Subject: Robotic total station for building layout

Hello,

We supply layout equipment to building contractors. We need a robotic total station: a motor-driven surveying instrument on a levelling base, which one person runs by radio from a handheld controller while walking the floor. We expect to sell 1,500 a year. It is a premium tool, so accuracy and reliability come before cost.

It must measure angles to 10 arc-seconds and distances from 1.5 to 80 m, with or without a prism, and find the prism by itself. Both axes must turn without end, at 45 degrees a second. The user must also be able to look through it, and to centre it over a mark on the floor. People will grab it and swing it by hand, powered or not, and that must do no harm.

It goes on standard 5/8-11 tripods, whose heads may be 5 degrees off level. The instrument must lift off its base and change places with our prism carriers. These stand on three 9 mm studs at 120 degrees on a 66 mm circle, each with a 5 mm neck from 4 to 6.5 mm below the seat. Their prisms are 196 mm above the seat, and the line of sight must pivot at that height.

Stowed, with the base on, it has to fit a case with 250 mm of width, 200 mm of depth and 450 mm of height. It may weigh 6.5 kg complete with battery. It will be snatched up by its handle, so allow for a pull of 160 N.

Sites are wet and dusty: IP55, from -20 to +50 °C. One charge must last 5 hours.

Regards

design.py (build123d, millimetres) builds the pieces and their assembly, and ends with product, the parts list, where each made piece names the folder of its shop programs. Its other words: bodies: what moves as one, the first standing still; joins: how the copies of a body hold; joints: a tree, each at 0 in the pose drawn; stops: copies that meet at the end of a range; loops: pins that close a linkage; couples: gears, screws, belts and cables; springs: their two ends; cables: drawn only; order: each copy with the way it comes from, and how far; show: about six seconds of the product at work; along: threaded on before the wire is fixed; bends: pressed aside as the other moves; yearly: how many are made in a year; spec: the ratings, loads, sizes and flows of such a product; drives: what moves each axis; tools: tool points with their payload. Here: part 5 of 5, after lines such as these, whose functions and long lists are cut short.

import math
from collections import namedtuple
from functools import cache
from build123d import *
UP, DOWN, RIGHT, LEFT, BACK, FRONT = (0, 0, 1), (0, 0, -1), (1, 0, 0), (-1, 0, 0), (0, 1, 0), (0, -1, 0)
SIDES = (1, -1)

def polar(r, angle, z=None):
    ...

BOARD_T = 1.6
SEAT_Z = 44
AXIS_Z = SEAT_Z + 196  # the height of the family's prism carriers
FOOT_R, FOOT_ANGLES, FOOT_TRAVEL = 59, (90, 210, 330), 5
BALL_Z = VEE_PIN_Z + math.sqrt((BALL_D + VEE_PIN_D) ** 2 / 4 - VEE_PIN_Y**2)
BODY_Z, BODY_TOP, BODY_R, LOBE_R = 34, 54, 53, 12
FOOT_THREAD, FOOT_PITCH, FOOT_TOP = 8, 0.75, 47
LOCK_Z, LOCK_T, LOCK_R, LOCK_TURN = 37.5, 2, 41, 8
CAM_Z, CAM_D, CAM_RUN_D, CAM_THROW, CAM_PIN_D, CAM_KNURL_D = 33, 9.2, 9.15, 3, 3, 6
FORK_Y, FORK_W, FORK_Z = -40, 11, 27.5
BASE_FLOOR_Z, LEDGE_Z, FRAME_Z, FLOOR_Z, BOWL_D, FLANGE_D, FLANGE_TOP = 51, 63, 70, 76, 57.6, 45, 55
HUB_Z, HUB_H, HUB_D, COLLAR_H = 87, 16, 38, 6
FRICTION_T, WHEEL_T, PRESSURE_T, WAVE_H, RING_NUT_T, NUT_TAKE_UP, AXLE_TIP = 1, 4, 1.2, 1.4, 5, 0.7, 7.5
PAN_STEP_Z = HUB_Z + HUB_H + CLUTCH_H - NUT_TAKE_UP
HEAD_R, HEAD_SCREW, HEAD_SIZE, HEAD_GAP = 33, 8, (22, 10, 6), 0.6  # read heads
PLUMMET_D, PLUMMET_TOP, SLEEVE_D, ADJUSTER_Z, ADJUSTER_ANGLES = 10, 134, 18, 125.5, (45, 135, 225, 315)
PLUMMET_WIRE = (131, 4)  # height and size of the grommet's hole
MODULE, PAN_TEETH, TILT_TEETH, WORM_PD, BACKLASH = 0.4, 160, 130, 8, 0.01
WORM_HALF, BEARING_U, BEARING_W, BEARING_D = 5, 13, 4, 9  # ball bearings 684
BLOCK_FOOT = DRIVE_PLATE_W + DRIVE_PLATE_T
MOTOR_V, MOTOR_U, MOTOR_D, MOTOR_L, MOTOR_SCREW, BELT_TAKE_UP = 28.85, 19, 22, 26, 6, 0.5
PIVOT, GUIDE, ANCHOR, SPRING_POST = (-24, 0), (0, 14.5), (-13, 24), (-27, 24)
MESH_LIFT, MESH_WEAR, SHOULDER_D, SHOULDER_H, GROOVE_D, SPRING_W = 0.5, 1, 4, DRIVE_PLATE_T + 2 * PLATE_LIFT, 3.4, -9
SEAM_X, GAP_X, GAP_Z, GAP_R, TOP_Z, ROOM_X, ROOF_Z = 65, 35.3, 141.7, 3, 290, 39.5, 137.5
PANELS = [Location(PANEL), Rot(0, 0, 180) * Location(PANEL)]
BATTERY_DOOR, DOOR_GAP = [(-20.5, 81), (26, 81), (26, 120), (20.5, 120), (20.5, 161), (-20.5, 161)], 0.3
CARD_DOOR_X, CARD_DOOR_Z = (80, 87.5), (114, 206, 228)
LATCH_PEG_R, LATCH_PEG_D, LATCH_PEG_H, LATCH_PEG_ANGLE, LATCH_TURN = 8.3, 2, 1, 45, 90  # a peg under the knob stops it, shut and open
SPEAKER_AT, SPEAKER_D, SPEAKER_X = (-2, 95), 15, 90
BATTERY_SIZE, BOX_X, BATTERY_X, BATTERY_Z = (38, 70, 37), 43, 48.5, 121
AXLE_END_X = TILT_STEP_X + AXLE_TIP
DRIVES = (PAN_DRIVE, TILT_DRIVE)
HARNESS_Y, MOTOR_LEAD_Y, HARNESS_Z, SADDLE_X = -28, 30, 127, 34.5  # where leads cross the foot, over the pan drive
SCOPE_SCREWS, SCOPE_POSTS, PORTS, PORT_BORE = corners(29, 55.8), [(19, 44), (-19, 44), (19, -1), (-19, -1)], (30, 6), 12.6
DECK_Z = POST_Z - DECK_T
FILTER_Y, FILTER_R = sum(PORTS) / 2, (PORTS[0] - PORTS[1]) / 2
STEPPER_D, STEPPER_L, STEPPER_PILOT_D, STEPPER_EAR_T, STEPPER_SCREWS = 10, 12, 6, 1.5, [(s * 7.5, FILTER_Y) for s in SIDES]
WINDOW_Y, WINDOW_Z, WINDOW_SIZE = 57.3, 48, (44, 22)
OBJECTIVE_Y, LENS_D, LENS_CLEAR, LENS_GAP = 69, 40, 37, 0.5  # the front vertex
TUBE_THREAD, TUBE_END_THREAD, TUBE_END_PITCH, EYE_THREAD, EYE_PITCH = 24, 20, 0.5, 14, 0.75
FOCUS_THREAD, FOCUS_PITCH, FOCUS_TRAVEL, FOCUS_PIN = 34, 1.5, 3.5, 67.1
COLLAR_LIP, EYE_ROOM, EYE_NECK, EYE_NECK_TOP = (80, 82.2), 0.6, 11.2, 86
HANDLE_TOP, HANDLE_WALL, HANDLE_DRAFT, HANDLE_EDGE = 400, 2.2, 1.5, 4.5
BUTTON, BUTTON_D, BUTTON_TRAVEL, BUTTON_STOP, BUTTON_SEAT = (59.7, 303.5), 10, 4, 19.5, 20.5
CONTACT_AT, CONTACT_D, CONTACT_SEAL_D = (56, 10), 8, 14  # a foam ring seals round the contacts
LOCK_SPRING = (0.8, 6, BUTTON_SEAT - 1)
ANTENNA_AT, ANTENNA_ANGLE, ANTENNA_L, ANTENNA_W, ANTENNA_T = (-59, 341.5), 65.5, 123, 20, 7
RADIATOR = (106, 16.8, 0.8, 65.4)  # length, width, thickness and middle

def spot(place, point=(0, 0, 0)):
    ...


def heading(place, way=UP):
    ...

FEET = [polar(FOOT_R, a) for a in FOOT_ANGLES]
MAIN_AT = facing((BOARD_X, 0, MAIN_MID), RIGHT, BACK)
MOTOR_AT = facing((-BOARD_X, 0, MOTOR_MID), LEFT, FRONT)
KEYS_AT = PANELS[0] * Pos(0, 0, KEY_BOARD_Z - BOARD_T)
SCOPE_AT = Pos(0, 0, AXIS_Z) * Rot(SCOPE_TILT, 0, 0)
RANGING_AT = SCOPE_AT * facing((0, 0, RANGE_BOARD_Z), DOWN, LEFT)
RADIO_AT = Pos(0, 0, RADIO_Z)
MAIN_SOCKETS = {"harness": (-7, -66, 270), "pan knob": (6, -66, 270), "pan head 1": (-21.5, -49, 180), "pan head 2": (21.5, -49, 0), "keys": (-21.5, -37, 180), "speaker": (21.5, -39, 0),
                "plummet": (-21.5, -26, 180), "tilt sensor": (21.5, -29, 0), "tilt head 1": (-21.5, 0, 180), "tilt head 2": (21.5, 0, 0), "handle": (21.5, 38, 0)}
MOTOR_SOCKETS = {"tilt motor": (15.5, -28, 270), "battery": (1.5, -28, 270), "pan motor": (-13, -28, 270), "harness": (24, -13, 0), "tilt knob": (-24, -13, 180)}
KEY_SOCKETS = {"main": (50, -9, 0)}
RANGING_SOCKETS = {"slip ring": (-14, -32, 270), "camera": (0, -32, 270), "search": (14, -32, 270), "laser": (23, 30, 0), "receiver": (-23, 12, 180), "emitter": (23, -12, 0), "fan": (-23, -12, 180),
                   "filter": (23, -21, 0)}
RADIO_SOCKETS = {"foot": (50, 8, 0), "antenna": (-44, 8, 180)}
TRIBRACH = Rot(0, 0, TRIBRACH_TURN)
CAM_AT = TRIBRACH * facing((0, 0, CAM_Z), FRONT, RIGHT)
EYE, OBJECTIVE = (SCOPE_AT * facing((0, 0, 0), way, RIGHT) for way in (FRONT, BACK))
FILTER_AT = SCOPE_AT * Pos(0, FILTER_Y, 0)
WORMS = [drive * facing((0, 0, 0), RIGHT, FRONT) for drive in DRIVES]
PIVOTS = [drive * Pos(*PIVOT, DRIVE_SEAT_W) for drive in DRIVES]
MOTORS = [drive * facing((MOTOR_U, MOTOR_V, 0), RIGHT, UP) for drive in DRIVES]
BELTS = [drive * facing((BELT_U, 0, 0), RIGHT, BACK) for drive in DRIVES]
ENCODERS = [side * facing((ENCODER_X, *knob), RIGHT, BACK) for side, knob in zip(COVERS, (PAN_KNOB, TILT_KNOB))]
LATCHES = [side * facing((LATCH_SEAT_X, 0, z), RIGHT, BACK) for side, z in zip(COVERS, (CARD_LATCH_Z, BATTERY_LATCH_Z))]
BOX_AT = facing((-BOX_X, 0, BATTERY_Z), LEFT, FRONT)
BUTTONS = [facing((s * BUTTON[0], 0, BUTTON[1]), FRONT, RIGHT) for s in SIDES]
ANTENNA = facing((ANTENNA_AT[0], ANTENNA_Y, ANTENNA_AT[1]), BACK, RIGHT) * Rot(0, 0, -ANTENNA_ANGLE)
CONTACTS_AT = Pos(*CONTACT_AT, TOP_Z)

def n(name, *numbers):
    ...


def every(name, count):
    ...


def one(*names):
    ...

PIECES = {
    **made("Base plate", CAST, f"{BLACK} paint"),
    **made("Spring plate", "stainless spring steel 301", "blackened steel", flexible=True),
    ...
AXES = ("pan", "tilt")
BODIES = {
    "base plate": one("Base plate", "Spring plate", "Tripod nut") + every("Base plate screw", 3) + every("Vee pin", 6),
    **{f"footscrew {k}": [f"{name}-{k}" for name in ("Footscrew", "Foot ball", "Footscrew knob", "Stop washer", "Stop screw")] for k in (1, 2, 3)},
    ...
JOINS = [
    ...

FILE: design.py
    *[[*one(a, b), "glue"] for a, b in [
        ("Plummet window", "Pan journal"), ("Dioptre ring", "Eyepiece"), ("Card tray", "Right cover"), ("Contact seal", "Frame"), ("Handle front", "Handle rear"),
        ("Slip tracks", "Tilt axle"), ("Beam splitter", "Telescope body"),
        ("Ranging laser", "Ranging deck"), ("Ranging receiver", "Ranging deck"), ("Aiming camera", "Beam splitter"), ("Aiming emitter", "Beam splitter"), ("Fan laser", "Search bracket"),
        ("Search receiver", "Search bracket"), ("Reticle", "Eyepiece tube"), ("Focusing lens", "Focus tube"), ("Erecting prism", "Focus tube"), ("Eye lens", "Eyepiece"),
        ("Search window", "Search cover"), ("Battery contacts", "Battery box"), ("Battery box seal", "Battery box"), ("Battery tray", "Left cover"),
        ("Speaker", "Right cover"), ("Battery door seal", "Battery door"),
        ("Key foil", "Key panel"), ("Handle contact pads", "Frame"),
        ("Handle contact pins", "Handle rear"), ("Radiator", "Antenna"), ("Antenna pivot", "Antenna"), ("Focus grip", "Focus sleeve"), ("Focus pin", "Focus tube")]],
    *[[f"{a}-{k}", f"{b}-{k}", how] for k in (1, 2) for a, b, how in [
        ("Glass circle", "Circle hub", "glue"), ("Sight rod", "Coarse sight", "glue"), ("Motor pulley", "Motor shaft", "glue"), ("Drive knob", "Knob shaft", "press"), ("Knob ring", "Drive knob", "clamp")]],
    # The pivot's outer rings are bonded under the spring's load, and so is the worm's at the keeper; the worm's other one slides
    *[[f"{shaft} bearing inner-{k}", f"{seat}-{(k + 1) // 2}", "press"] for k in range(1, 5) for shaft, seat in (("Worm", "Worm"), ("Pivot", "Pivot post"))],
    *[[f"{shaft} bearing outer-{k}", f"Worm block-{(k + 1) // 2}", "glue"] for shaft, numbers in (("Worm", (2, 4)), ("Pivot", range(1, 5))) for k in numbers],
    *[[sealed, "Frame-1", "glue"] for sealed in every("Tilt seat", 2) + one("Pan bush", "Plummet lid")
      + every("Seat screw", 6) + every("Bush screw", 4) + every("Head carrier screw", 4) + every("Lid screw", 3) + every("Handle stud", 2)],
    *[[sealed, "Telescope body-1", "glue"] for sealed in every("Tilt axle", 2) + every("Axle screw", 8) + one("Objective cell", "Eyepiece tube")],
    *[[glass, "Objective cell-1", "glue"] for glass in one("Objective", "Objective doublet")],
    *[[glass, "Beam splitter-1", "glue"] for glass in every("Matching lens", 2)],
    *[[glass, "Filter wheel-1", "glue"] for glass in one("Clear filter", "Grey filter", "Dark filter", "Calibration prism")],
    *[[washer, "Handle front-1", "glue"] for washer in every("Lock pin washer", 2)],
    *[[f"Axis bearing inner-{k}", seat, "press"] for k, seat in zip((1, 3, 4), one("Pan journal") + every("Tilt axle", 2))],
    *[[f"Axis bearing outer-{k}", seat, "glue"] for k, seat in enumerate(one("Pan bush") * 2 + every("Tilt seat", 2), 1)],
    *[[pin, "Base plate-1", "glue"] for pin in every("Vee pin", 6)],
    *[[pressed, "Frame-1", "press"] for pressed in every("Sensor dowel", 2) + every("Roof plug", 4)],
    *[[seal, "Card tray-1", "glue"] for seal in every("Card door seal", 2)],
    *[[saddle, "Frame-1", "glue"] for saddle in every("Wire saddle", 4)],
    *[[light, "Key panel-1", "glue"] for light in every("Bar light", 2) + every("Dot light", 2)],
    *[[light, "Handle front-1", "glue"] for light in every("Status light", 4)],
    [*one("Slip brushes", "Main board"), "solder"], [*one("Card door", "Right cover"), "snap"],
]


def joint(name, kind, on, moves, place, way=UP, point=(0, 0, 0), **more):
    return {"name": name, "type": kind, "on": on, "moves": moves, "at": spot(place, point), "axis": heading(place, way), **more}


def stop(name, value, a, b):
    return {"joint": name, "at": value, "between": [a, b]}


FOOT_TURNS, FOCUS_TURNS, EYE_TURNS = 360 * FOOT_TRAVEL / FOOT_PITCH, 360 * FOCUS_TRAVEL / FOCUS_PITCH, 360 * EYE_ROOM / EYE_PITCH
JOINTS = [
    *[joint(f"footscrew {k}", "hinge", "base plate", f"footscrew {k}", TRIBRACH, UP, (*p, BALL_Z), range=[-FOOT_TURNS, FOOT_TURNS]) for k, p in enumerate(FEET, 1)],
    joint("level", "slide", "base plate", "tribrach", TRIBRACH, UP, (0, 0, BODY_Z), range=[-FOOT_TRAVEL, FOOT_TRAVEL]),
    joint("lock", "hinge", "tribrach", "lock knob", CAM_AT, UP, (0, 0, BODY_R - 4), range=[0, 180], holds_by=one("Lock wave washer", "Lock knob")),
    joint("lock plate", "hinge", "tribrach", "lock plate", TRIBRACH, UP, (0, 0, LOCK_Z + 1), range=[0, LOCK_TURN + 0.5]),
    joint("lift off", "slide", "tribrach", "fixed base", TRIBRACH, UP, (0, 0, SEAT_Z), range=[0, 20], after={"lock": 180}, comes_out=True, holds_by="hand"),
    # Narrow greased gaps keep the weather from the tilt bearings' seals and out of the focus ring
    joint("pan", "hinge", "fixed base", "alidade", Location(), UP, (0, 0, FRAME_Z)),
    joint("tilt", "hinge", "alidade", "telescope", SCOPE_AT, RIGHT),
    joint("filter", "hinge", "telescope", "filter wheel", FILTER_AT, UP, (0, 0, DECK_Z)),
    joint("focus ring", "hinge", "telescope", "focus ring", EYE, UP, (0, 0, 75), range=[-FOCUS_TURNS, FOCUS_TURNS]),
    joint("focus", "slide", "telescope", "focus tube", EYE, UP, (0, 0, 55), range=[-FOCUS_TRAVEL, FOCUS_TRAVEL]),
    joint("dioptre", "screw", "telescope", "eyepiece", EYE, UP, (0, 0, 79), pitch=EYE_PITCH, range=[-EYE_TURNS, EYE_TURNS], holds_by=one("Eyepiece seal", "Eyepiece")),
    joint("battery door", "slide", "alidade", "battery door", LATCHES[1], range=[0, 60], after={"battery latch": LATCH_TURN}, comes_out=True),
    joint("battery", "slide", "alidade", "battery", BOX_AT, UP, (0, 0, 20), range=[0, 52], after={"battery door": 60}, comes_out=True),
    joint("card latch", "hinge", "alidade", "card latch", LATCHES[0], range=[0, LATCH_TURN], holds_by=one("Latch seal", "Latch knob")),
    joint("battery latch", "hinge", "battery door", "battery latch", LATCHES[1], range=[0, LATCH_TURN], holds_by=["Latch seal-2", "Latch knob-2"]),
    joint("handle", "slide", "alidade", "handle", Pos(0, 0, TOP_Z), range=[0, 25], after={"lock pin 1": BUTTON_TRAVEL, "lock pin 2": BUTTON_TRAVEL}, comes_out=True, holds_by="hand"),
    joint("antenna", "hinge", "handle", "antenna", ANTENNA, DOWN, range=[-ANTENNA_ANGLE, 90 - ANTENNA_ANGLE], holds_by=one("Antenna wave washer", "Antenna clip")),
]
STOPS = [
    stop("level", -FOOT_TRAVEL, *one("Footscrew nut", "Footscrew knob")), stop("level", FOOT_TRAVEL, *one("Footscrew nut", "Stop washer")),
    *[stop("lock", angle, *one("Lock cam", "Lock plate")) for angle in (0, 180)], stop("lift off", 0, *one("Fixed base", "Tribrach body")),
    *[stop("focus", s * FOCUS_TRAVEL, *one("Focus pin", "Eyepiece tube")) for s in SIDES], stop("handle", 0, *one("Handle front", "Frame")),
    stop("battery door", 0, *one("Battery door", "Left cover")), stop("battery", 0, *one("Battery", "Battery box")),
    *[stop("antenna", angle - ANTENNA_ANGLE, *one("Antenna", "Handle rear")) for angle in (0, 90)],
    stop("dioptre", -EYE_TURNS, *one("Dioptre ring", "Eyepiece collar")), stop("dioptre", EYE_TURNS, *one("Eyepiece", "Eyepiece collar")),
    *[stop(f"{door.lower()} latch", angle, f"Latch knob-{k}", f"{door} door-1") for k, door in enumerate(("Card", "Battery"), 1) for angle in (0, LATCH_TURN)],
]
COUPLES = [
    {"follows": "level", "drive": "footscrew 1", "ratio": -FOOT_PITCH / 360, "between": one("Footscrew nut", "Footscrew")},
    *[{"follows": f"footscrew {k}", "drive": "level", "ratio": -360 / FOOT_PITCH, "between": [f"Footscrew-{k}", f"Footscrew nut-{k}"]} for k in (2, 3)],
    {"follows": "focus", "drive": "focus ring", "ratio": -FOCUS_PITCH / 360, "between": one("Focus nut", "Focus sleeve")},
]
SPRINGS = []
for k, (axis, teeth, latch) in enumerate(zip(AXES, (PAN_TEETH, TILT_TEETH), ("card latch", "battery latch")), 1):
    pair, drive, button = (2 * k - 1, 2 * k), DRIVES[k - 1], BUTTONS[k - 1]
    BODIES |= {
        f"{axis} plate": [f"{name}-{k}" for name in ("Floating plate", "Worm block", "Bearing keeper", "Motor", "Belt", "Spring post", "Spring post nut")] + n("Bearing spring", k, k + 2)
        + [c for name in ("Block screw", "Motor screw", "Keeper screw", "Worm bearing outer", "Pivot bearing outer") for c in n(name, *pair)],
        f"{axis} worm": [f"{name}-{k}" for name in ("Worm", "Worm pulley", "Pulley set screw")] + n("Worm bearing inner", *pair),
        f"{axis} rotor": [f"Motor shaft-{k}", f"Motor pulley-{k}"],
        f"{axis} knob": [f"Drive knob-{k}", f"Knob ring-{k}", f"Knob shaft-{k}"],
        latch: [f"{name}-{k}" for name in ("Latch knob", "Latch cam", "Latch screw")],
        f"lock pin {k}": [f"Lock pin-{k}"],
    }
    JOINTS += [
        joint(f"{axis} plate", "hinge", "alidade", f"{axis} plate", drive, UP, (*PIVOT, BLOCK_FOOT + BEARING_W / 2), range=[0, MESH_LIFT]),
        joint(f"{axis} worm", "hinge", f"{axis} plate", f"{axis} worm", WORMS[k - 1]),
        joint(f"{axis} rotor", "hinge", f"{axis} plate", f"{axis} rotor", MOTORS[k - 1]),
        joint(f"{axis} knob", "hinge", "alidade", f"{axis} knob", ENCODERS[k - 1]),
        joint(f"lock pin {k}", "slide", "handle", f"lock pin {k}", button, DOWN, range=[0, BUTTON_TRAVEL]),
    ]
    STOPS += [stop(f"{axis} plate", 0, f"Worm-{k}", f"{axis.title()} wheel-1"),
              *[stop(f"lock pin {k}", travel, f"Lock pin-{k}", f"Handle stud-{k}") for travel in (0, BUTTON_TRAVEL)]]
    COUPLES += [{"follows": f"{axis} worm", "drive": axis, "ratio": -teeth, "between": [f"Worm-{k}", f"{axis.title()} wheel-1"]},
                {"follows": f"{axis} rotor", "drive": f"{axis} worm", "between": [f"Motor pulley-{k}", f"Worm pulley-{k}"], "belt": f"Belt-{k}"}]
    SPRINGS += [{"copy": f"Mesh spring-{k}", "from": ["alidade", spot(drive, (ANCHOR[0] + GROOVE_D / 2, ANCHOR[1], SPRING_W))],
                 "to": [f"{axis} plate", spot(drive, (SPRING_POST[0] - GROOVE_D / 2, SPRING_POST[1], SPRING_W))]},
                {"copy": f"Lock spring-{k}", "from": ["handle", spot(button, (0, 0, -BUTTON_SEAT))], "to": [f"lock pin {k}", spot(button, (0, 0, LOCK_SPRING[2] - BUTTON_SEAT))]}]


# ---------------------------------------------------------------- order of assembly
def put(copies, way=None, travel=40, **more):
    """A step; the copies come from this way."""
    return {"put": [copies] if isinstance(copies, str) else copies, **({"from": way, "travel": travel} if way else {}), **more}


def group(name, *steps):
    return {"group": name, "steps": list(steps)}


def each(ways, *names, travel=40):
    """Copy 1 of each name from the first way, copy 2 from the second."""
    return [put(f"{name}-{k}", way, travel) for name in names for k, way in enumerate(ways, 1)]


def over_journal(copy, z):
    """In through the panel's opening, then down the journal."""
    return put(copy, path=[[0, 0, PAN_STEP_Z + AXLE_TIP + 0.5 - z], [0, -120, 0]])


def drive_steps(k):
    along, back, above, below = (heading(DRIVES[k - 1], way) for way in (RIGHT, LEFT, UP, DOWN))
    a, b = 2 * k - 1, 2 * k
    bearing = lambda shaft, j: [f"{shaft} bearing inner-{j}", f"{shaft} bearing outer-{j}"]
    return group(f"{AXES[k - 1]} drive", put(f"Floating plate-{k}"),
                 group(f"worm block {k}", put(f"Worm block-{k}"), put(f"Bearing spring-{k}", along), put(f"Bearing spring-{k + 2}", below),
                       group(f"worm {k}", put(f"Worm-{k}"), put(bearing("Worm", a), back, 10), put(bearing("Worm", b), along, 20)),
                       put(f"@worm {k}", along), put(f"Bearing keeper-{k}", along), put(n("Keeper screw", a, b), along),
                       group(f"pivot {k}", put(f"Pivot post-{k}"), put(bearing("Pivot", a), below, 15), put(bearing("Pivot", b), above, 10)), put(f"@pivot {k}", below)),
                 put(f"@worm block {k}", above), put(n("Block screw", a, b), below), put(f"Pivot foot-{k}", below, 15),
                 put([f"Motor-{k}", f"Motor shaft-{k}"], back, 70), put(n("Motor screw", a, b), along, 15),
                 put(f"Motor pulley-{k}", along, 15), put(f"Worm pulley-{k}", along, 15), put(f"Pulley set screw-{k}", heading(BELTS[k - 1], LEFT), 12),
                 put(f"Belt-{k}", in_place="wound"),  # it is slipped over its pulleys while the motor is slid in
                 put(f"Spring post-{k}", above, 15), put(f"Spring post nut-{k}", below, 15))


def axis_bearing(k):
    return [f"Axis bearing inner-{k}", f"Axis bearing outer-{k}"]


def head_steps(k, s):
    return [group(f"head {k}", put(f"Head carrier-{k}"), put(f"Read head-{k}", UP), put(n("Head screw", 2 * k - 1, 2 * k), UP)), put(f"@head {k}", path=[[0, 0, 2], [0, 80 * s, 0]])]


def knob_steps(k, outward, inward):
    return [put([f"Knob encoder-{k}", f"Knob shaft-{k}"], inward), put(f"Encoder nut-{k}", outward),
            group(f"knob {k}", put(f"Drive knob-{k}"), put(f"Knob ring-{k}", inward)), put(f"@knob {k}", outward)]


def latch_steps(k, outward, inward):
    return [put(f"Latch seal-{k}", outward), put(f"Latch knob-{k}", outward), put(f"Latch cam-{k}", inward), put(f"Latch screw-{k}", inward)]


ABOVE, BELOW, AHEAD, BEHIND = (heading(SCOPE_AT, way) for way in (UP, DOWN, BACK, FRONT))
FACE, UNDER_FACE, REAR_FACE, KNOB_WAY = heading(PANELS[0]), heading(PANELS[0], DOWN), heading(PANELS[1]), heading(CAM_AT)
WHEEL_Z = HUB_Z + HUB_H + FRICTION_T
ORDER = [
    put("Base plate-1"), put(every("Vee pin", 6), UP),
    group("feet", put("Spring plate-1"), put(every("Footscrew", 3), DOWN, 50), put(every("Foot ball", 3), DOWN), put(every("Footscrew knob", 3), UP)),
    put("@feet", UP), put("Tripod nut-1", UP), put(every("Base plate screw", 3), DOWN),
    group("tribrach", put("Tribrach body-1"), put(every("Footscrew nut", 3), DOWN), *[put(f"Nut set screw-{k}", heading(TRIBRACH, polar(1, a, 0))) for k, a in enumerate(FOOT_ANGLES, 1)],
          put("Level cushion-1", UP), put("Circular level-1", UP), put(every("Level screw", 3), DOWN),
          group("fixed base", put("Fixed base-1"), put(every("Stud", 3), DOWN), put("Pan journal-1", UP), put("Plummet window-1", DOWN), put(every("Journal screw", 3), DOWN)),
          put("@fixed base", UP), put("Lock plate spring-1", DOWN), put("Lock plate-1", DOWN, turn={"at": [0, 0, LOCK_Z], "axis": UP, "angle": LOCK_TURN}),
          put(every("Lock plate washer", 3), DOWN), put(every("Lock plate screw", 3), DOWN),
          group("lock knob", put("Lock cam-1"), put("Lock wave washer-1", KNOB_WAY), put("Lock knob-1", KNOB_WAY)),
          put("@lock knob", KNOB_WAY), put("Lock clip-1", DOWN)),
    put("@tribrach", UP), put(every("Stop washer", 3), UP), put(every("Stop screw", 3), UP), put(every("Nut cap", 3), UP),
    put(axis_bearing(1), UP, 80), put("Pan inner spacer-1", UP, 70), put("Pan spacer-1", UP, 70), put(axis_bearing(2), UP, 50),

    group("frame", put("Frame-1"), put("Pan bush-1", DOWN), put(every("Bush screw", 4), DOWN), put("Pan seal-1", DOWN), put(every("Handle stud", 2), UP),
          put("Handle contact pads-1", UP), put("Contact seal-1", UP), put(every("Sensor dowel", 2), RIGHT),
          *head_steps(1, -1), *head_steps(2, 1), put(every("Head carrier screw", 4), UP, 80)),
    put("@frame", UP, 80),
    group("pan circle", put("Circle hub-1"), put("Glass circle-1", DOWN)),
    over_journal("@pan circle", HUB_Z), over_journal("Circle shroud-1", FLOOR_Z), *each((FRONT, BACK), "Shroud screw"),
    *[over_journal(copy, z) for copy, z in [("Friction washer-1", WHEEL_Z - FRICTION_T), ("Pan wheel-1", WHEEL_Z), *[(c, WHEEL_Z + WHEEL_T) for c in ("Friction washer-2", "Pressure washer-1", "Clutch spring-1", "Ring nut-1")]]],
    # The hub's set screw is tightened last, when the clutch spring has closed the bearings up
    put("Ring nut set screw-1", heading(TRIBRACH, FRONT), 70), put("Hub set screw-1", heading(TRIBRACH, RIGHT), 70),
    drive_steps(1), group("pan unit", put("Drive carrier-1"), put("@pan drive", UP), put(every("Shoulder screw", 2), UP), put("Mesh spring-1", RIGHT)),
    put("@pan unit", RIGHT, 70), put(every("Drive carrier screw", 2), RIGHT),
    group("plummet", put("Plummet lid-1"), put("Plummet grommet-1", FRONT), put("Laser plummet-1", DOWN), *[put(f"Plummet set screw-{k}", polar(1, a, 0)) for k, a in enumerate(ADJUSTER_ANGLES, 1)]),
    put("@plummet", UP, 200), put(every("Lid screw", 3), UP), put(every("Roof plug", 4), UP),
    put(n("Wire saddle", 1, 2), FRONT, 60), put(n("Wire saddle", 3, 4), BACK, 60),
    group("telescope", put("Telescope body-1"), put("Axle grommet-1", path=[[-10, 0, 0], [50 * c for c in ABOVE]]), put("Beam splitter-1", ABOVE, 60), *each((ABOVE, BELOW), "Matching lens"), put("Aiming emitter-1", ABOVE),
          put("Search bracket-1", ABOVE), put(every("Bracket screw", 2), ABOVE), put(one("Fan laser", "Search receiver"), BEHIND, 90), put("Aiming camera-1", ABOVE),
          group("deck", put("Ranging deck-1"), put(one("Filter motor", "Filter motor shaft"), BELOW), put(every("Filter motor screw", 2), BELOW),
                put("Filter wheel-1", ABOVE), put(one("Clear filter", "Grey filter", "Dark filter", "Calibration prism"), ABOVE)),
          put("@deck", BELOW), put(every("Ranging post", 4), BELOW), put(one("Ranging laser", "Ranging receiver"), BELOW), put("Ranging board-1", BELOW), put(every("Ranging board screw", 4), BELOW),
          group("objective", put("Objective cell-1"), *[put(copy, AHEAD) for copy in one("Objective doublet", "Lens spacer", "Objective", "Lens ring")]),
          put("@objective", AHEAD), *each((ABOVE, BELOW), "Cell set screw"),
          group("eyepiece end", put("Eyepiece tube-1"),
                group("focus tube", put("Focus tube-1"), put("Erecting prism-1", AHEAD, 60), put("Focusing lens-1", AHEAD), put("Focus spring-1", heading(EYE, BACK))),
                put("@focus tube", AHEAD, 60), put("Focus nut-1", BEHIND), put("Focus pin-1", RIGHT)),
          put("@eyepiece end", BEHIND, 60), put("Reticle-1", BEHIND), put("Focus sleeve-1", BEHIND), put("Focus grip-1", BEHIND),
          group("eyepiece", put("Eyepiece-1"), put("Eye lens-1", AHEAD)), put("@eyepiece", BEHIND),
          group("collar", put("Eyepiece collar-1"), put("Eyepiece seal-1", BEHIND)), put("@collar", BEHIND), put("Dioptre ring-1", BEHIND), put("Telescope gasket-1", ABOVE), put("Telescope gasket-2", BELOW),
          put("Search cover-1", ABOVE), put("Ranging cover-1", BELOW), put("Search window-1", AHEAD), *each((ABOVE, BELOW), "Coarse sight"), put(every("Sight rod", 2), BEHIND, 50),
          put(n("Sight screw", 1, 2) + every("Telescope cover screw", 4), ABOVE), put(n("Sight screw", 3, 4) + n("Telescope cover screw", 5, 6, 7, 8), BELOW)),
    put("@telescope", UP, 140), *each((RIGHT, LEFT), "Tilt axle", travel=50), put(every("Axle screw", 4), RIGHT, 50), put(n("Axle screw", 5, 6, 7, 8), LEFT, 50),
    put(axis_bearing(3), RIGHT, 50), put(axis_bearing(4), LEFT, 50), put("Tilt spacer-1", RIGHT), put("Tilt preload spring-1", LEFT),
    *each((RIGHT, LEFT), "Tilt seat", travel=50), put(every("Seat screw", 3), RIGHT), put(n("Seat screw", 4, 5, 6), LEFT),
    put(n("Read head", 3, 4), RIGHT), put(n("Head screw", 5, 6, 7, 8), RIGHT),
    # The tilt circle's set screw is set on the bench as a key for the axle's flat; the ring nut clamps that hub
    group("tilt circle", put("Circle hub-2"), put("Glass circle-2", LEFT), put("Hub set screw-2", BELOW)), put("@tilt circle", RIGHT),
    put("Clutch collar-1", LEFT), put("Hub set screw-3", ABOVE, 50), put("Key peg-1", UP),
    put("Ring nut-3", RIGHT), put("Slip tracks-1", RIGHT),
    *[put(copy, LEFT) for copy in ("Friction washer-3", "Tilt wheel-1", "Friction washer-4", "Pressure washer-2", "Clutch spring-2", "Ring nut-2")], put(n("Ring nut set screw", 2, 3), BEHIND),
    drive_steps(2), put("@tilt drive", LEFT, 50, turn={"at": spot(PIVOTS[1]), "axis": LEFT, "angle": 2.5}), put(n("Shoulder screw", 3, 4), LEFT), put("Mesh spring-2", LEFT),
    put("Tilt sensor-1", RIGHT), put(every("Sensor screw", 3), RIGHT), put(every("Board post", 4), RIGHT), put(n("Board post", 5, 6, 7), LEFT),
    group("main board", put("Main board-1"), put("Slip brushes-1", LEFT)), put("@main board", RIGHT), put("Motor board-1", LEFT), put(every("Board screw", 4), RIGHT), put(n("Board screw", 5, 6, 7), LEFT),
    group("battery box", put("Battery box-1"), put("Battery contacts-1", LEFT, 50)), put("@battery box", LEFT), put(every("Box screw", 3), LEFT, 50), put("Battery box seal-1", LEFT), put("Battery-1", LEFT, 50),
    *each((RIGHT, LEFT), "Cover gasket"),
    group("card tray", put("Card tray-1"), *each((RIGHT, LEFT), "Card door seal")),
    group("right cover", put("Right cover-1"), put("Speaker-1", LEFT), *knob_steps(1, RIGHT, LEFT), put("@card tray", LEFT)),
    group("battery door", put("Battery door-1"), put("Battery door seal-1", RIGHT)),
    group("left cover", put("Left cover-1"), *knob_steps(2, LEFT, RIGHT), put("@battery door", LEFT), *latch_steps(2, LEFT, RIGHT), put("Battery tray-1", RIGHT)),
    put("@right cover", RIGHT), put("@left cover", LEFT), put(every("Cover screw", 2), RIGHT), put(n("Cover screw", 3, 4, 5, 6), LEFT), put(every("Tray washer", 2), RIGHT), put(every("Tray screw", 2), RIGHT),
    group("card door", put("Card door-1"), *latch_steps(1, RIGHT, LEFT)),
    put("@card door", path=[[0, 0, 6], [40, 0, 0]], turn={"at": [97.3, 0, CARD_DOOR_Z[0] + DOOR_GAP], "axis": BACK, "angle": 15}),
    group("key panel", put("Key panel-1"), put("Key foil-1", FACE), put(every("Bar light", 2) + every("Dot light", 2), FACE), put(every("Key", 4), UNDER_FACE),
          put("Key board-1", UNDER_FACE), put(every("Key board screw", 5), UNDER_FACE)),
    *each((FACE, REAR_FACE), "Panel gasket"), put("@key panel", FACE), put("Blank cover-1", REAR_FACE), put(every("Panel screw", 4), FACE), put(n("Panel screw", 5, 6, 7, 8), REAR_FACE),
    put(every("Lock pin", 2), path=[[0, BUTTON_TRAVEL, 0], [0, 0, 25]]), put(every("Lock spring", 2), BACK),
    group("handle rear", put("Handle rear-1"), put("Handle contact pins-1", DOWN),
          group("antenna", put("Antenna-1"), put("Radiator-1", FRONT), put("Antenna pivot-1", FRONT), put("Antenna seal-1", FRONT), put("Wire seal-1", FRONT)),
          put("@antenna", BACK), put("Antenna wave washer-1", FRONT), put("Antenna clip-1", path=[[9 * c for c in heading(ANTENNA, LEFT)], [0, -40, 0]]), put("Radio board-1", FRONT, 60)),
    put("@handle rear", BACK, 70), group("handle front", put("Handle front-1"), put(every("Status light", 4), BACK), put(every("Lock pin seal", 2), BACK), put(every("Lock pin washer", 2), BACK)),
    put("@handle front", FRONT), put(every("Handle screw", 6), FRONT),
]


# ---------------------------------------------------------------- wiring
def lead(d, colour, body, corners_, starts_on=None):
    """A cable through these corners, each rounded to 3.2 diameters."""
    points = [Vector(*p) for p in corners_]
    ways = [(b - a).normalized() for a, b in zip(points, points[1:])]
    through = [(points[0], ways[0])]
    for corner, before, after in zip(points[1:], ways, ways[1:]):
        back = 3.2 * d * math.tan(math.radians(before.get_angle(after)) / 2)
        through += [(corner - before * back, before), (corner + after * back, after)]
    through.append((points[-1], ways[-1]))
    return {"d": d, "finish": f"{colour} rubber", "through": [[starts_on if starts_on and k < 2 else body, tuple(p), tuple(way)] for k, (p, way) in enumerate(through)]}


def wires(count, d, body, corners_):
    """Single wires in a bundle: red for the supply, black for its return."""
    bundle = {"red": (1, 1, 1), "black": (-1, -1, 1), "white": (1, -1, -1), "yellow": (-1, 1, -1), "blue": (0, 0, 0), "green": (0, 0, -1)}
    return [lead(d, colour, body, [Vector(*p) + Vector(apart) * 0.45 * d for p in corners_]) for colour, apart in list(bundle.items())[:count]]


def plug(board_at, sockets, name, straight=6):
    """A lead's last two corners: straight into its socket."""
    u, v, angle = sockets[name]
    return [spot(board_at, (u + x, v + y, BOARD_T + 1.7)) for x, y in (polar(straight, angle), polar(-1.5, angle))]


def main(name, straight=6):
    return plug(MAIN_AT, MAIN_SOCKETS, name, straight)


def under_tray(name, x):
    """A lead comes up beside the main board from this depth, inside the card tray's skirt."""
    corner, end = main(name, 4.5)
    return [(x, *corner[1:]), corner, end]


def motors(name, straight=10):
    return plug(MOTOR_AT, MOTOR_SOCKETS, name, straight)


def to_ranging(d, colour, name, straight, *points):
    return lead(d, colour, "telescope", [*[spot(SCOPE_AT, p) for p in points], *plug(RANGING_AT, RANGING_SOCKETS, name, straight)])


def motor_end(k, straight):
    return [spot(MOTORS[k], (0, 0, -MOTOR_L - z)) for z in (0, straight)]


def knob_end(k, straight):
    return [spot(ENCODERS[k], (0, -4, -10 - z)) for z in (0, straight)]


# Rails
#   VBAT  7.4 V (full at 8.4) from the battery through a 2 A fuse, a transistor against reversal and a latching switch transistor on the motor board, which drop 0.13 V; 0.9 A mean, 1.8 A peak
#         The power key turns the switch on; the motor board's controller holds it, and lets go at the next long press or after ten seconds under 6.3 V, when the cells are at 3.2 V
#         That is 5.6 of the 5.8 Ah, or 6 hours. Nothing else draws from the battery
#         It reaches the main board by the harness, and the ranging board by the slip ring. A second switch feeds the handle's contacts, only while the radio answers
#   3V3   from a step-down regulator on each of these four boards, up to 0.5 A; the key board takes it from the main board
# Loads and inputs
#   pan and tilt motor with their encoders: a DRV8231 bridge each, which works from 4.5 V, limited to 0.66 A, and timer inputs of the motor board; one six-core lead each
#   tilt knob: motor board. Pan knob, four read heads, tilt sensor, keys and lights, speaker, plummet: main board, one lead each
#   ranging laser and receiver, aiming emitter and camera, fan laser and search receiver: ranging board, one lead each
#   filter motor: a DRV8847 on the ranging board, 3.3 V 0.06 A a phase; the wheel finds its zero where the calibration beam is brightest
#   The round leads have a core for each used way of their socket; battery, keys, handle, speaker and plummet have single wires
#   There is no brake, fan or stop button: the worms lock, and the watchdog or the power key takes the supply from the bridges
CABLES = [
    *wires(3, 1.3, "alidade", [spot(BOX_AT, (0, 0, -1)), (-35, 0, BATTERY_Z), (-35, 25, BATTERY_Z), (-58, 25, BATTERY_Z), (-58, 25, 160), (-78.3, 4, 170), *motors("battery", 20)]),
    lead(2.2, "black", "alidade", [*motor_end(0, 15), (50, MOTOR_LEAD_Y, HARNESS_Z), (-64, MOTOR_LEAD_Y, HARNESS_Z), (-70, 26, 162), (-78.3, 13, 180), *motors("pan motor")], "pan plate"),
    lead(2.2, "black", "alidade", [*motor_end(1, 8.5), *motors("tilt motor", 31)], "tilt plate"),
    lead(2.6, "grey", "alidade", [*motors("harness", 8)[::-1], (-72, -25, 200), (-70, -23, 172), (-60, HARNESS_Y, 150), (-60, HARNESS_Y, HARNESS_Z), (62, HARNESS_Y, HARNESS_Z), *main("harness", 17)]),
    lead(1.2, "blue", "alidade", [*knob_end(1, 4.2), (-80.8, 27, 195), *motors("tilt knob", 5)]),
    lead(1.2, "blue", "alidade", [*knob_end(0, 5), (80, 20, 122), *main("pan knob")]),
    *[lead(1.2, "white", "alidade", [(0, s * (HEAD_R + 5), 86), (0, s * 46, 86), (44, s * 46, 86), (48, s * 36, 118), (52, s * 32.5, 124), (62, s * 32.5, 124), *under_tray(f"pan head {k}", 68)]) for k, s in ((1, -1), (2, 1))],
    *[lead(1.2, "white", "alidade", [(46.3, s * HEAD_R, AXIS_Z - 11), (46.3, s * 31, 212), *under_tray(f"tilt head {k}", 62)]) for k, s in ((1, -1), (2, 1))],
    *wires(6, 0.8, "alidade", [*plug(KEYS_AT, KEY_SOCKETS, "main", 5.2)[::-1], (55, -38, 100), (54.5, -32, 114), (68, -31, 118), (70, -30.5, 165), *under_tray("keys", 70)]),
    *wires(2, 0.8, "alidade", [(SPEAKER_X - 4, *SPEAKER_AT), (79, *SPEAKER_AT), (79, 12, 124), (71, 29, 140), (71, 29, 165), *under_tray("speaker", 71)]),
    *wires(2, 0.8, "alidade", [(0, -PLUMMET_D / 2, PLUMMET_WIRE[0]), (0, -22, PLUMMET_WIRE[0]), (62, -22, PLUMMET_WIRE[0]), (62, -27, 160), *under_tray("plummet", 62)]),
    lead(1.4, "yellow", "alidade", [(58, 15, 183), *under_tray("tilt sensor", 58)]),
    *wires(4, 0.8, "alidade", [spot(CONTACTS_AT, (0, 0, -8)), spot(CONTACTS_AT, (0, 0, -21)), (68, 26, 262), *main("handle")]),
    to_ranging(2, "grey", "slip ring", 9, (AXLE_END_X, 0, 0), (17, 0, 0), (17, -41, 0)),
    to_ranging(1.6, "white", "camera", 9, (0, -4, 22), (0, -16, 22), (-16, -41, 14), (-16, -41, -14)),
    to_ranging(1.4, "yellow", "search", 9, (-8, 30.5, WINDOW_Z), (-8, 25, WINDOW_Z), (-14, 18, WINDOW_Z), (-14, -16, WINDOW_Z), (-21, -41, 26), (-21, -41, -28)),
    to_ranging(1.2, "red", "fan", 3.5, (12, 26.5, WINDOW_Z), (12, 8, WINDOW_Z), (21.5, -12, 36), (21.5, -12, -26), (26.5, -12, -38)),
    to_ranging(1.2, "red", "emitter", 3.5, (0, 30, 26), (0, 30, 31), (-21.5, 10, 31), (-21.5, -12, 31), (-21.5, -12, -26), (-26.5, -12, -38)),
    to_ranging(1.2, "red", "laser", 3.5, (-6.5, PORTS[0], -41), (-26.5, PORTS[0], -41)),
    to_ranging(1.2, "blue", "filter", 3.5, (-STEPPER_D / 2, FILTER_Y, -39), (-12, FILTER_Y, -39), (-12, -21, -39), (-26.5, -21, -39)),
    to_ranging(1.2, "black", "receiver", 3.5, (6.5, PORTS[1], -47), (14, PORTS[1], -47), (26.5, 12, -45)),
    *wires(4, 0.8, "handle", [spot(CONTACTS_AT, (CONTACT_D / 2, 0, 3.8)), spot(CONTACTS_AT, (21, 0, 3.8)), (76, 10, 318), *plug(RADIO_AT, RADIO_SOCKETS, "foot", 20)]),
    lead(0.8, "black", "handle", [*[spot(ANTENNA, p) for p in ((19, 0, RADIATOR[2]), (19, 0, 5), (0, 0, 5), (0, 0, -17.3))], *plug(RADIO_AT, RADIO_SOCKETS, "antenna")]),
]
for point in CABLES[-1]["through"][:5]:
    point[0] = "antenna"

RUNNING_TORQUE, CLUTCH_TORQUE, SLEW = 0.3, 0.45, 45  # N m that the clutches carry, and at which they slip; degrees a second, with the motors at 4,800 and 3,900 rpm
product = {
    "name": "Robotic total station",
    "yearly": 1500,
    "pieces": PIECES, "bodies": BODIES, "joins": JOINS, "joints": JOINTS, "stops": STOPS, "couples": COUPLES, "springs": SPRINGS, "cables": CABLES, "order": ORDER,
    "bends": [one("Slip brushes", "Slip tracks")],
    "loops": [{"between": ["lock plate", "lock knob"], "type": "slot", "at": spot(CAM_AT, (-CAM_THROW, 0, LOCK_T / 2 - FORK_Y)), "axis": KNOB_WAY, "along": UP}],
    "drives": [{"joint": axis, "by": [f"Motor-{k}", f"Motor shaft-{k}"], "rated": RUNNING_TORQUE, "peak": CLUTCH_TORQUE, "speed": SLEW} for k, axis in enumerate(AXES, 1)]
    + [{"joint": "filter", "by": one("Filter motor", "Filter motor shaft"), "rated": 0.0003, "peak": 0.0005, "speed": 900}],
    "tools": [{"on": "Objective-1", "at": spot(OBJECTIVE, (0, 0, OBJECTIVE_Y)), "payload_kg": 0}],
    "show": [{"move": {"pan": 180, "tilt": 25}, "seconds": 4}, {"move": {"filter": 45}, "seconds": 0.2}, {"move": {"filter": -45}, "seconds": 0.2},
             {"light": True, "seconds": 0.5}, {"move": {"pan": 130, "tilt": -30}, "seconds": 1.5}],
    # Mass with battery, tribrach and handle: an estimate
    "spec": {"grams": 5900, "volts": 7.4, "watts": 7, "ip": 55, "run_hours": 5, "mates": [["Tripod nut-1", "5/8-11"]],
             "loads": [{"on": "Handle front-1", "newtons": 160, "way": UP, "at": (0, -5, HANDLE_TOP - 10)}]},
}
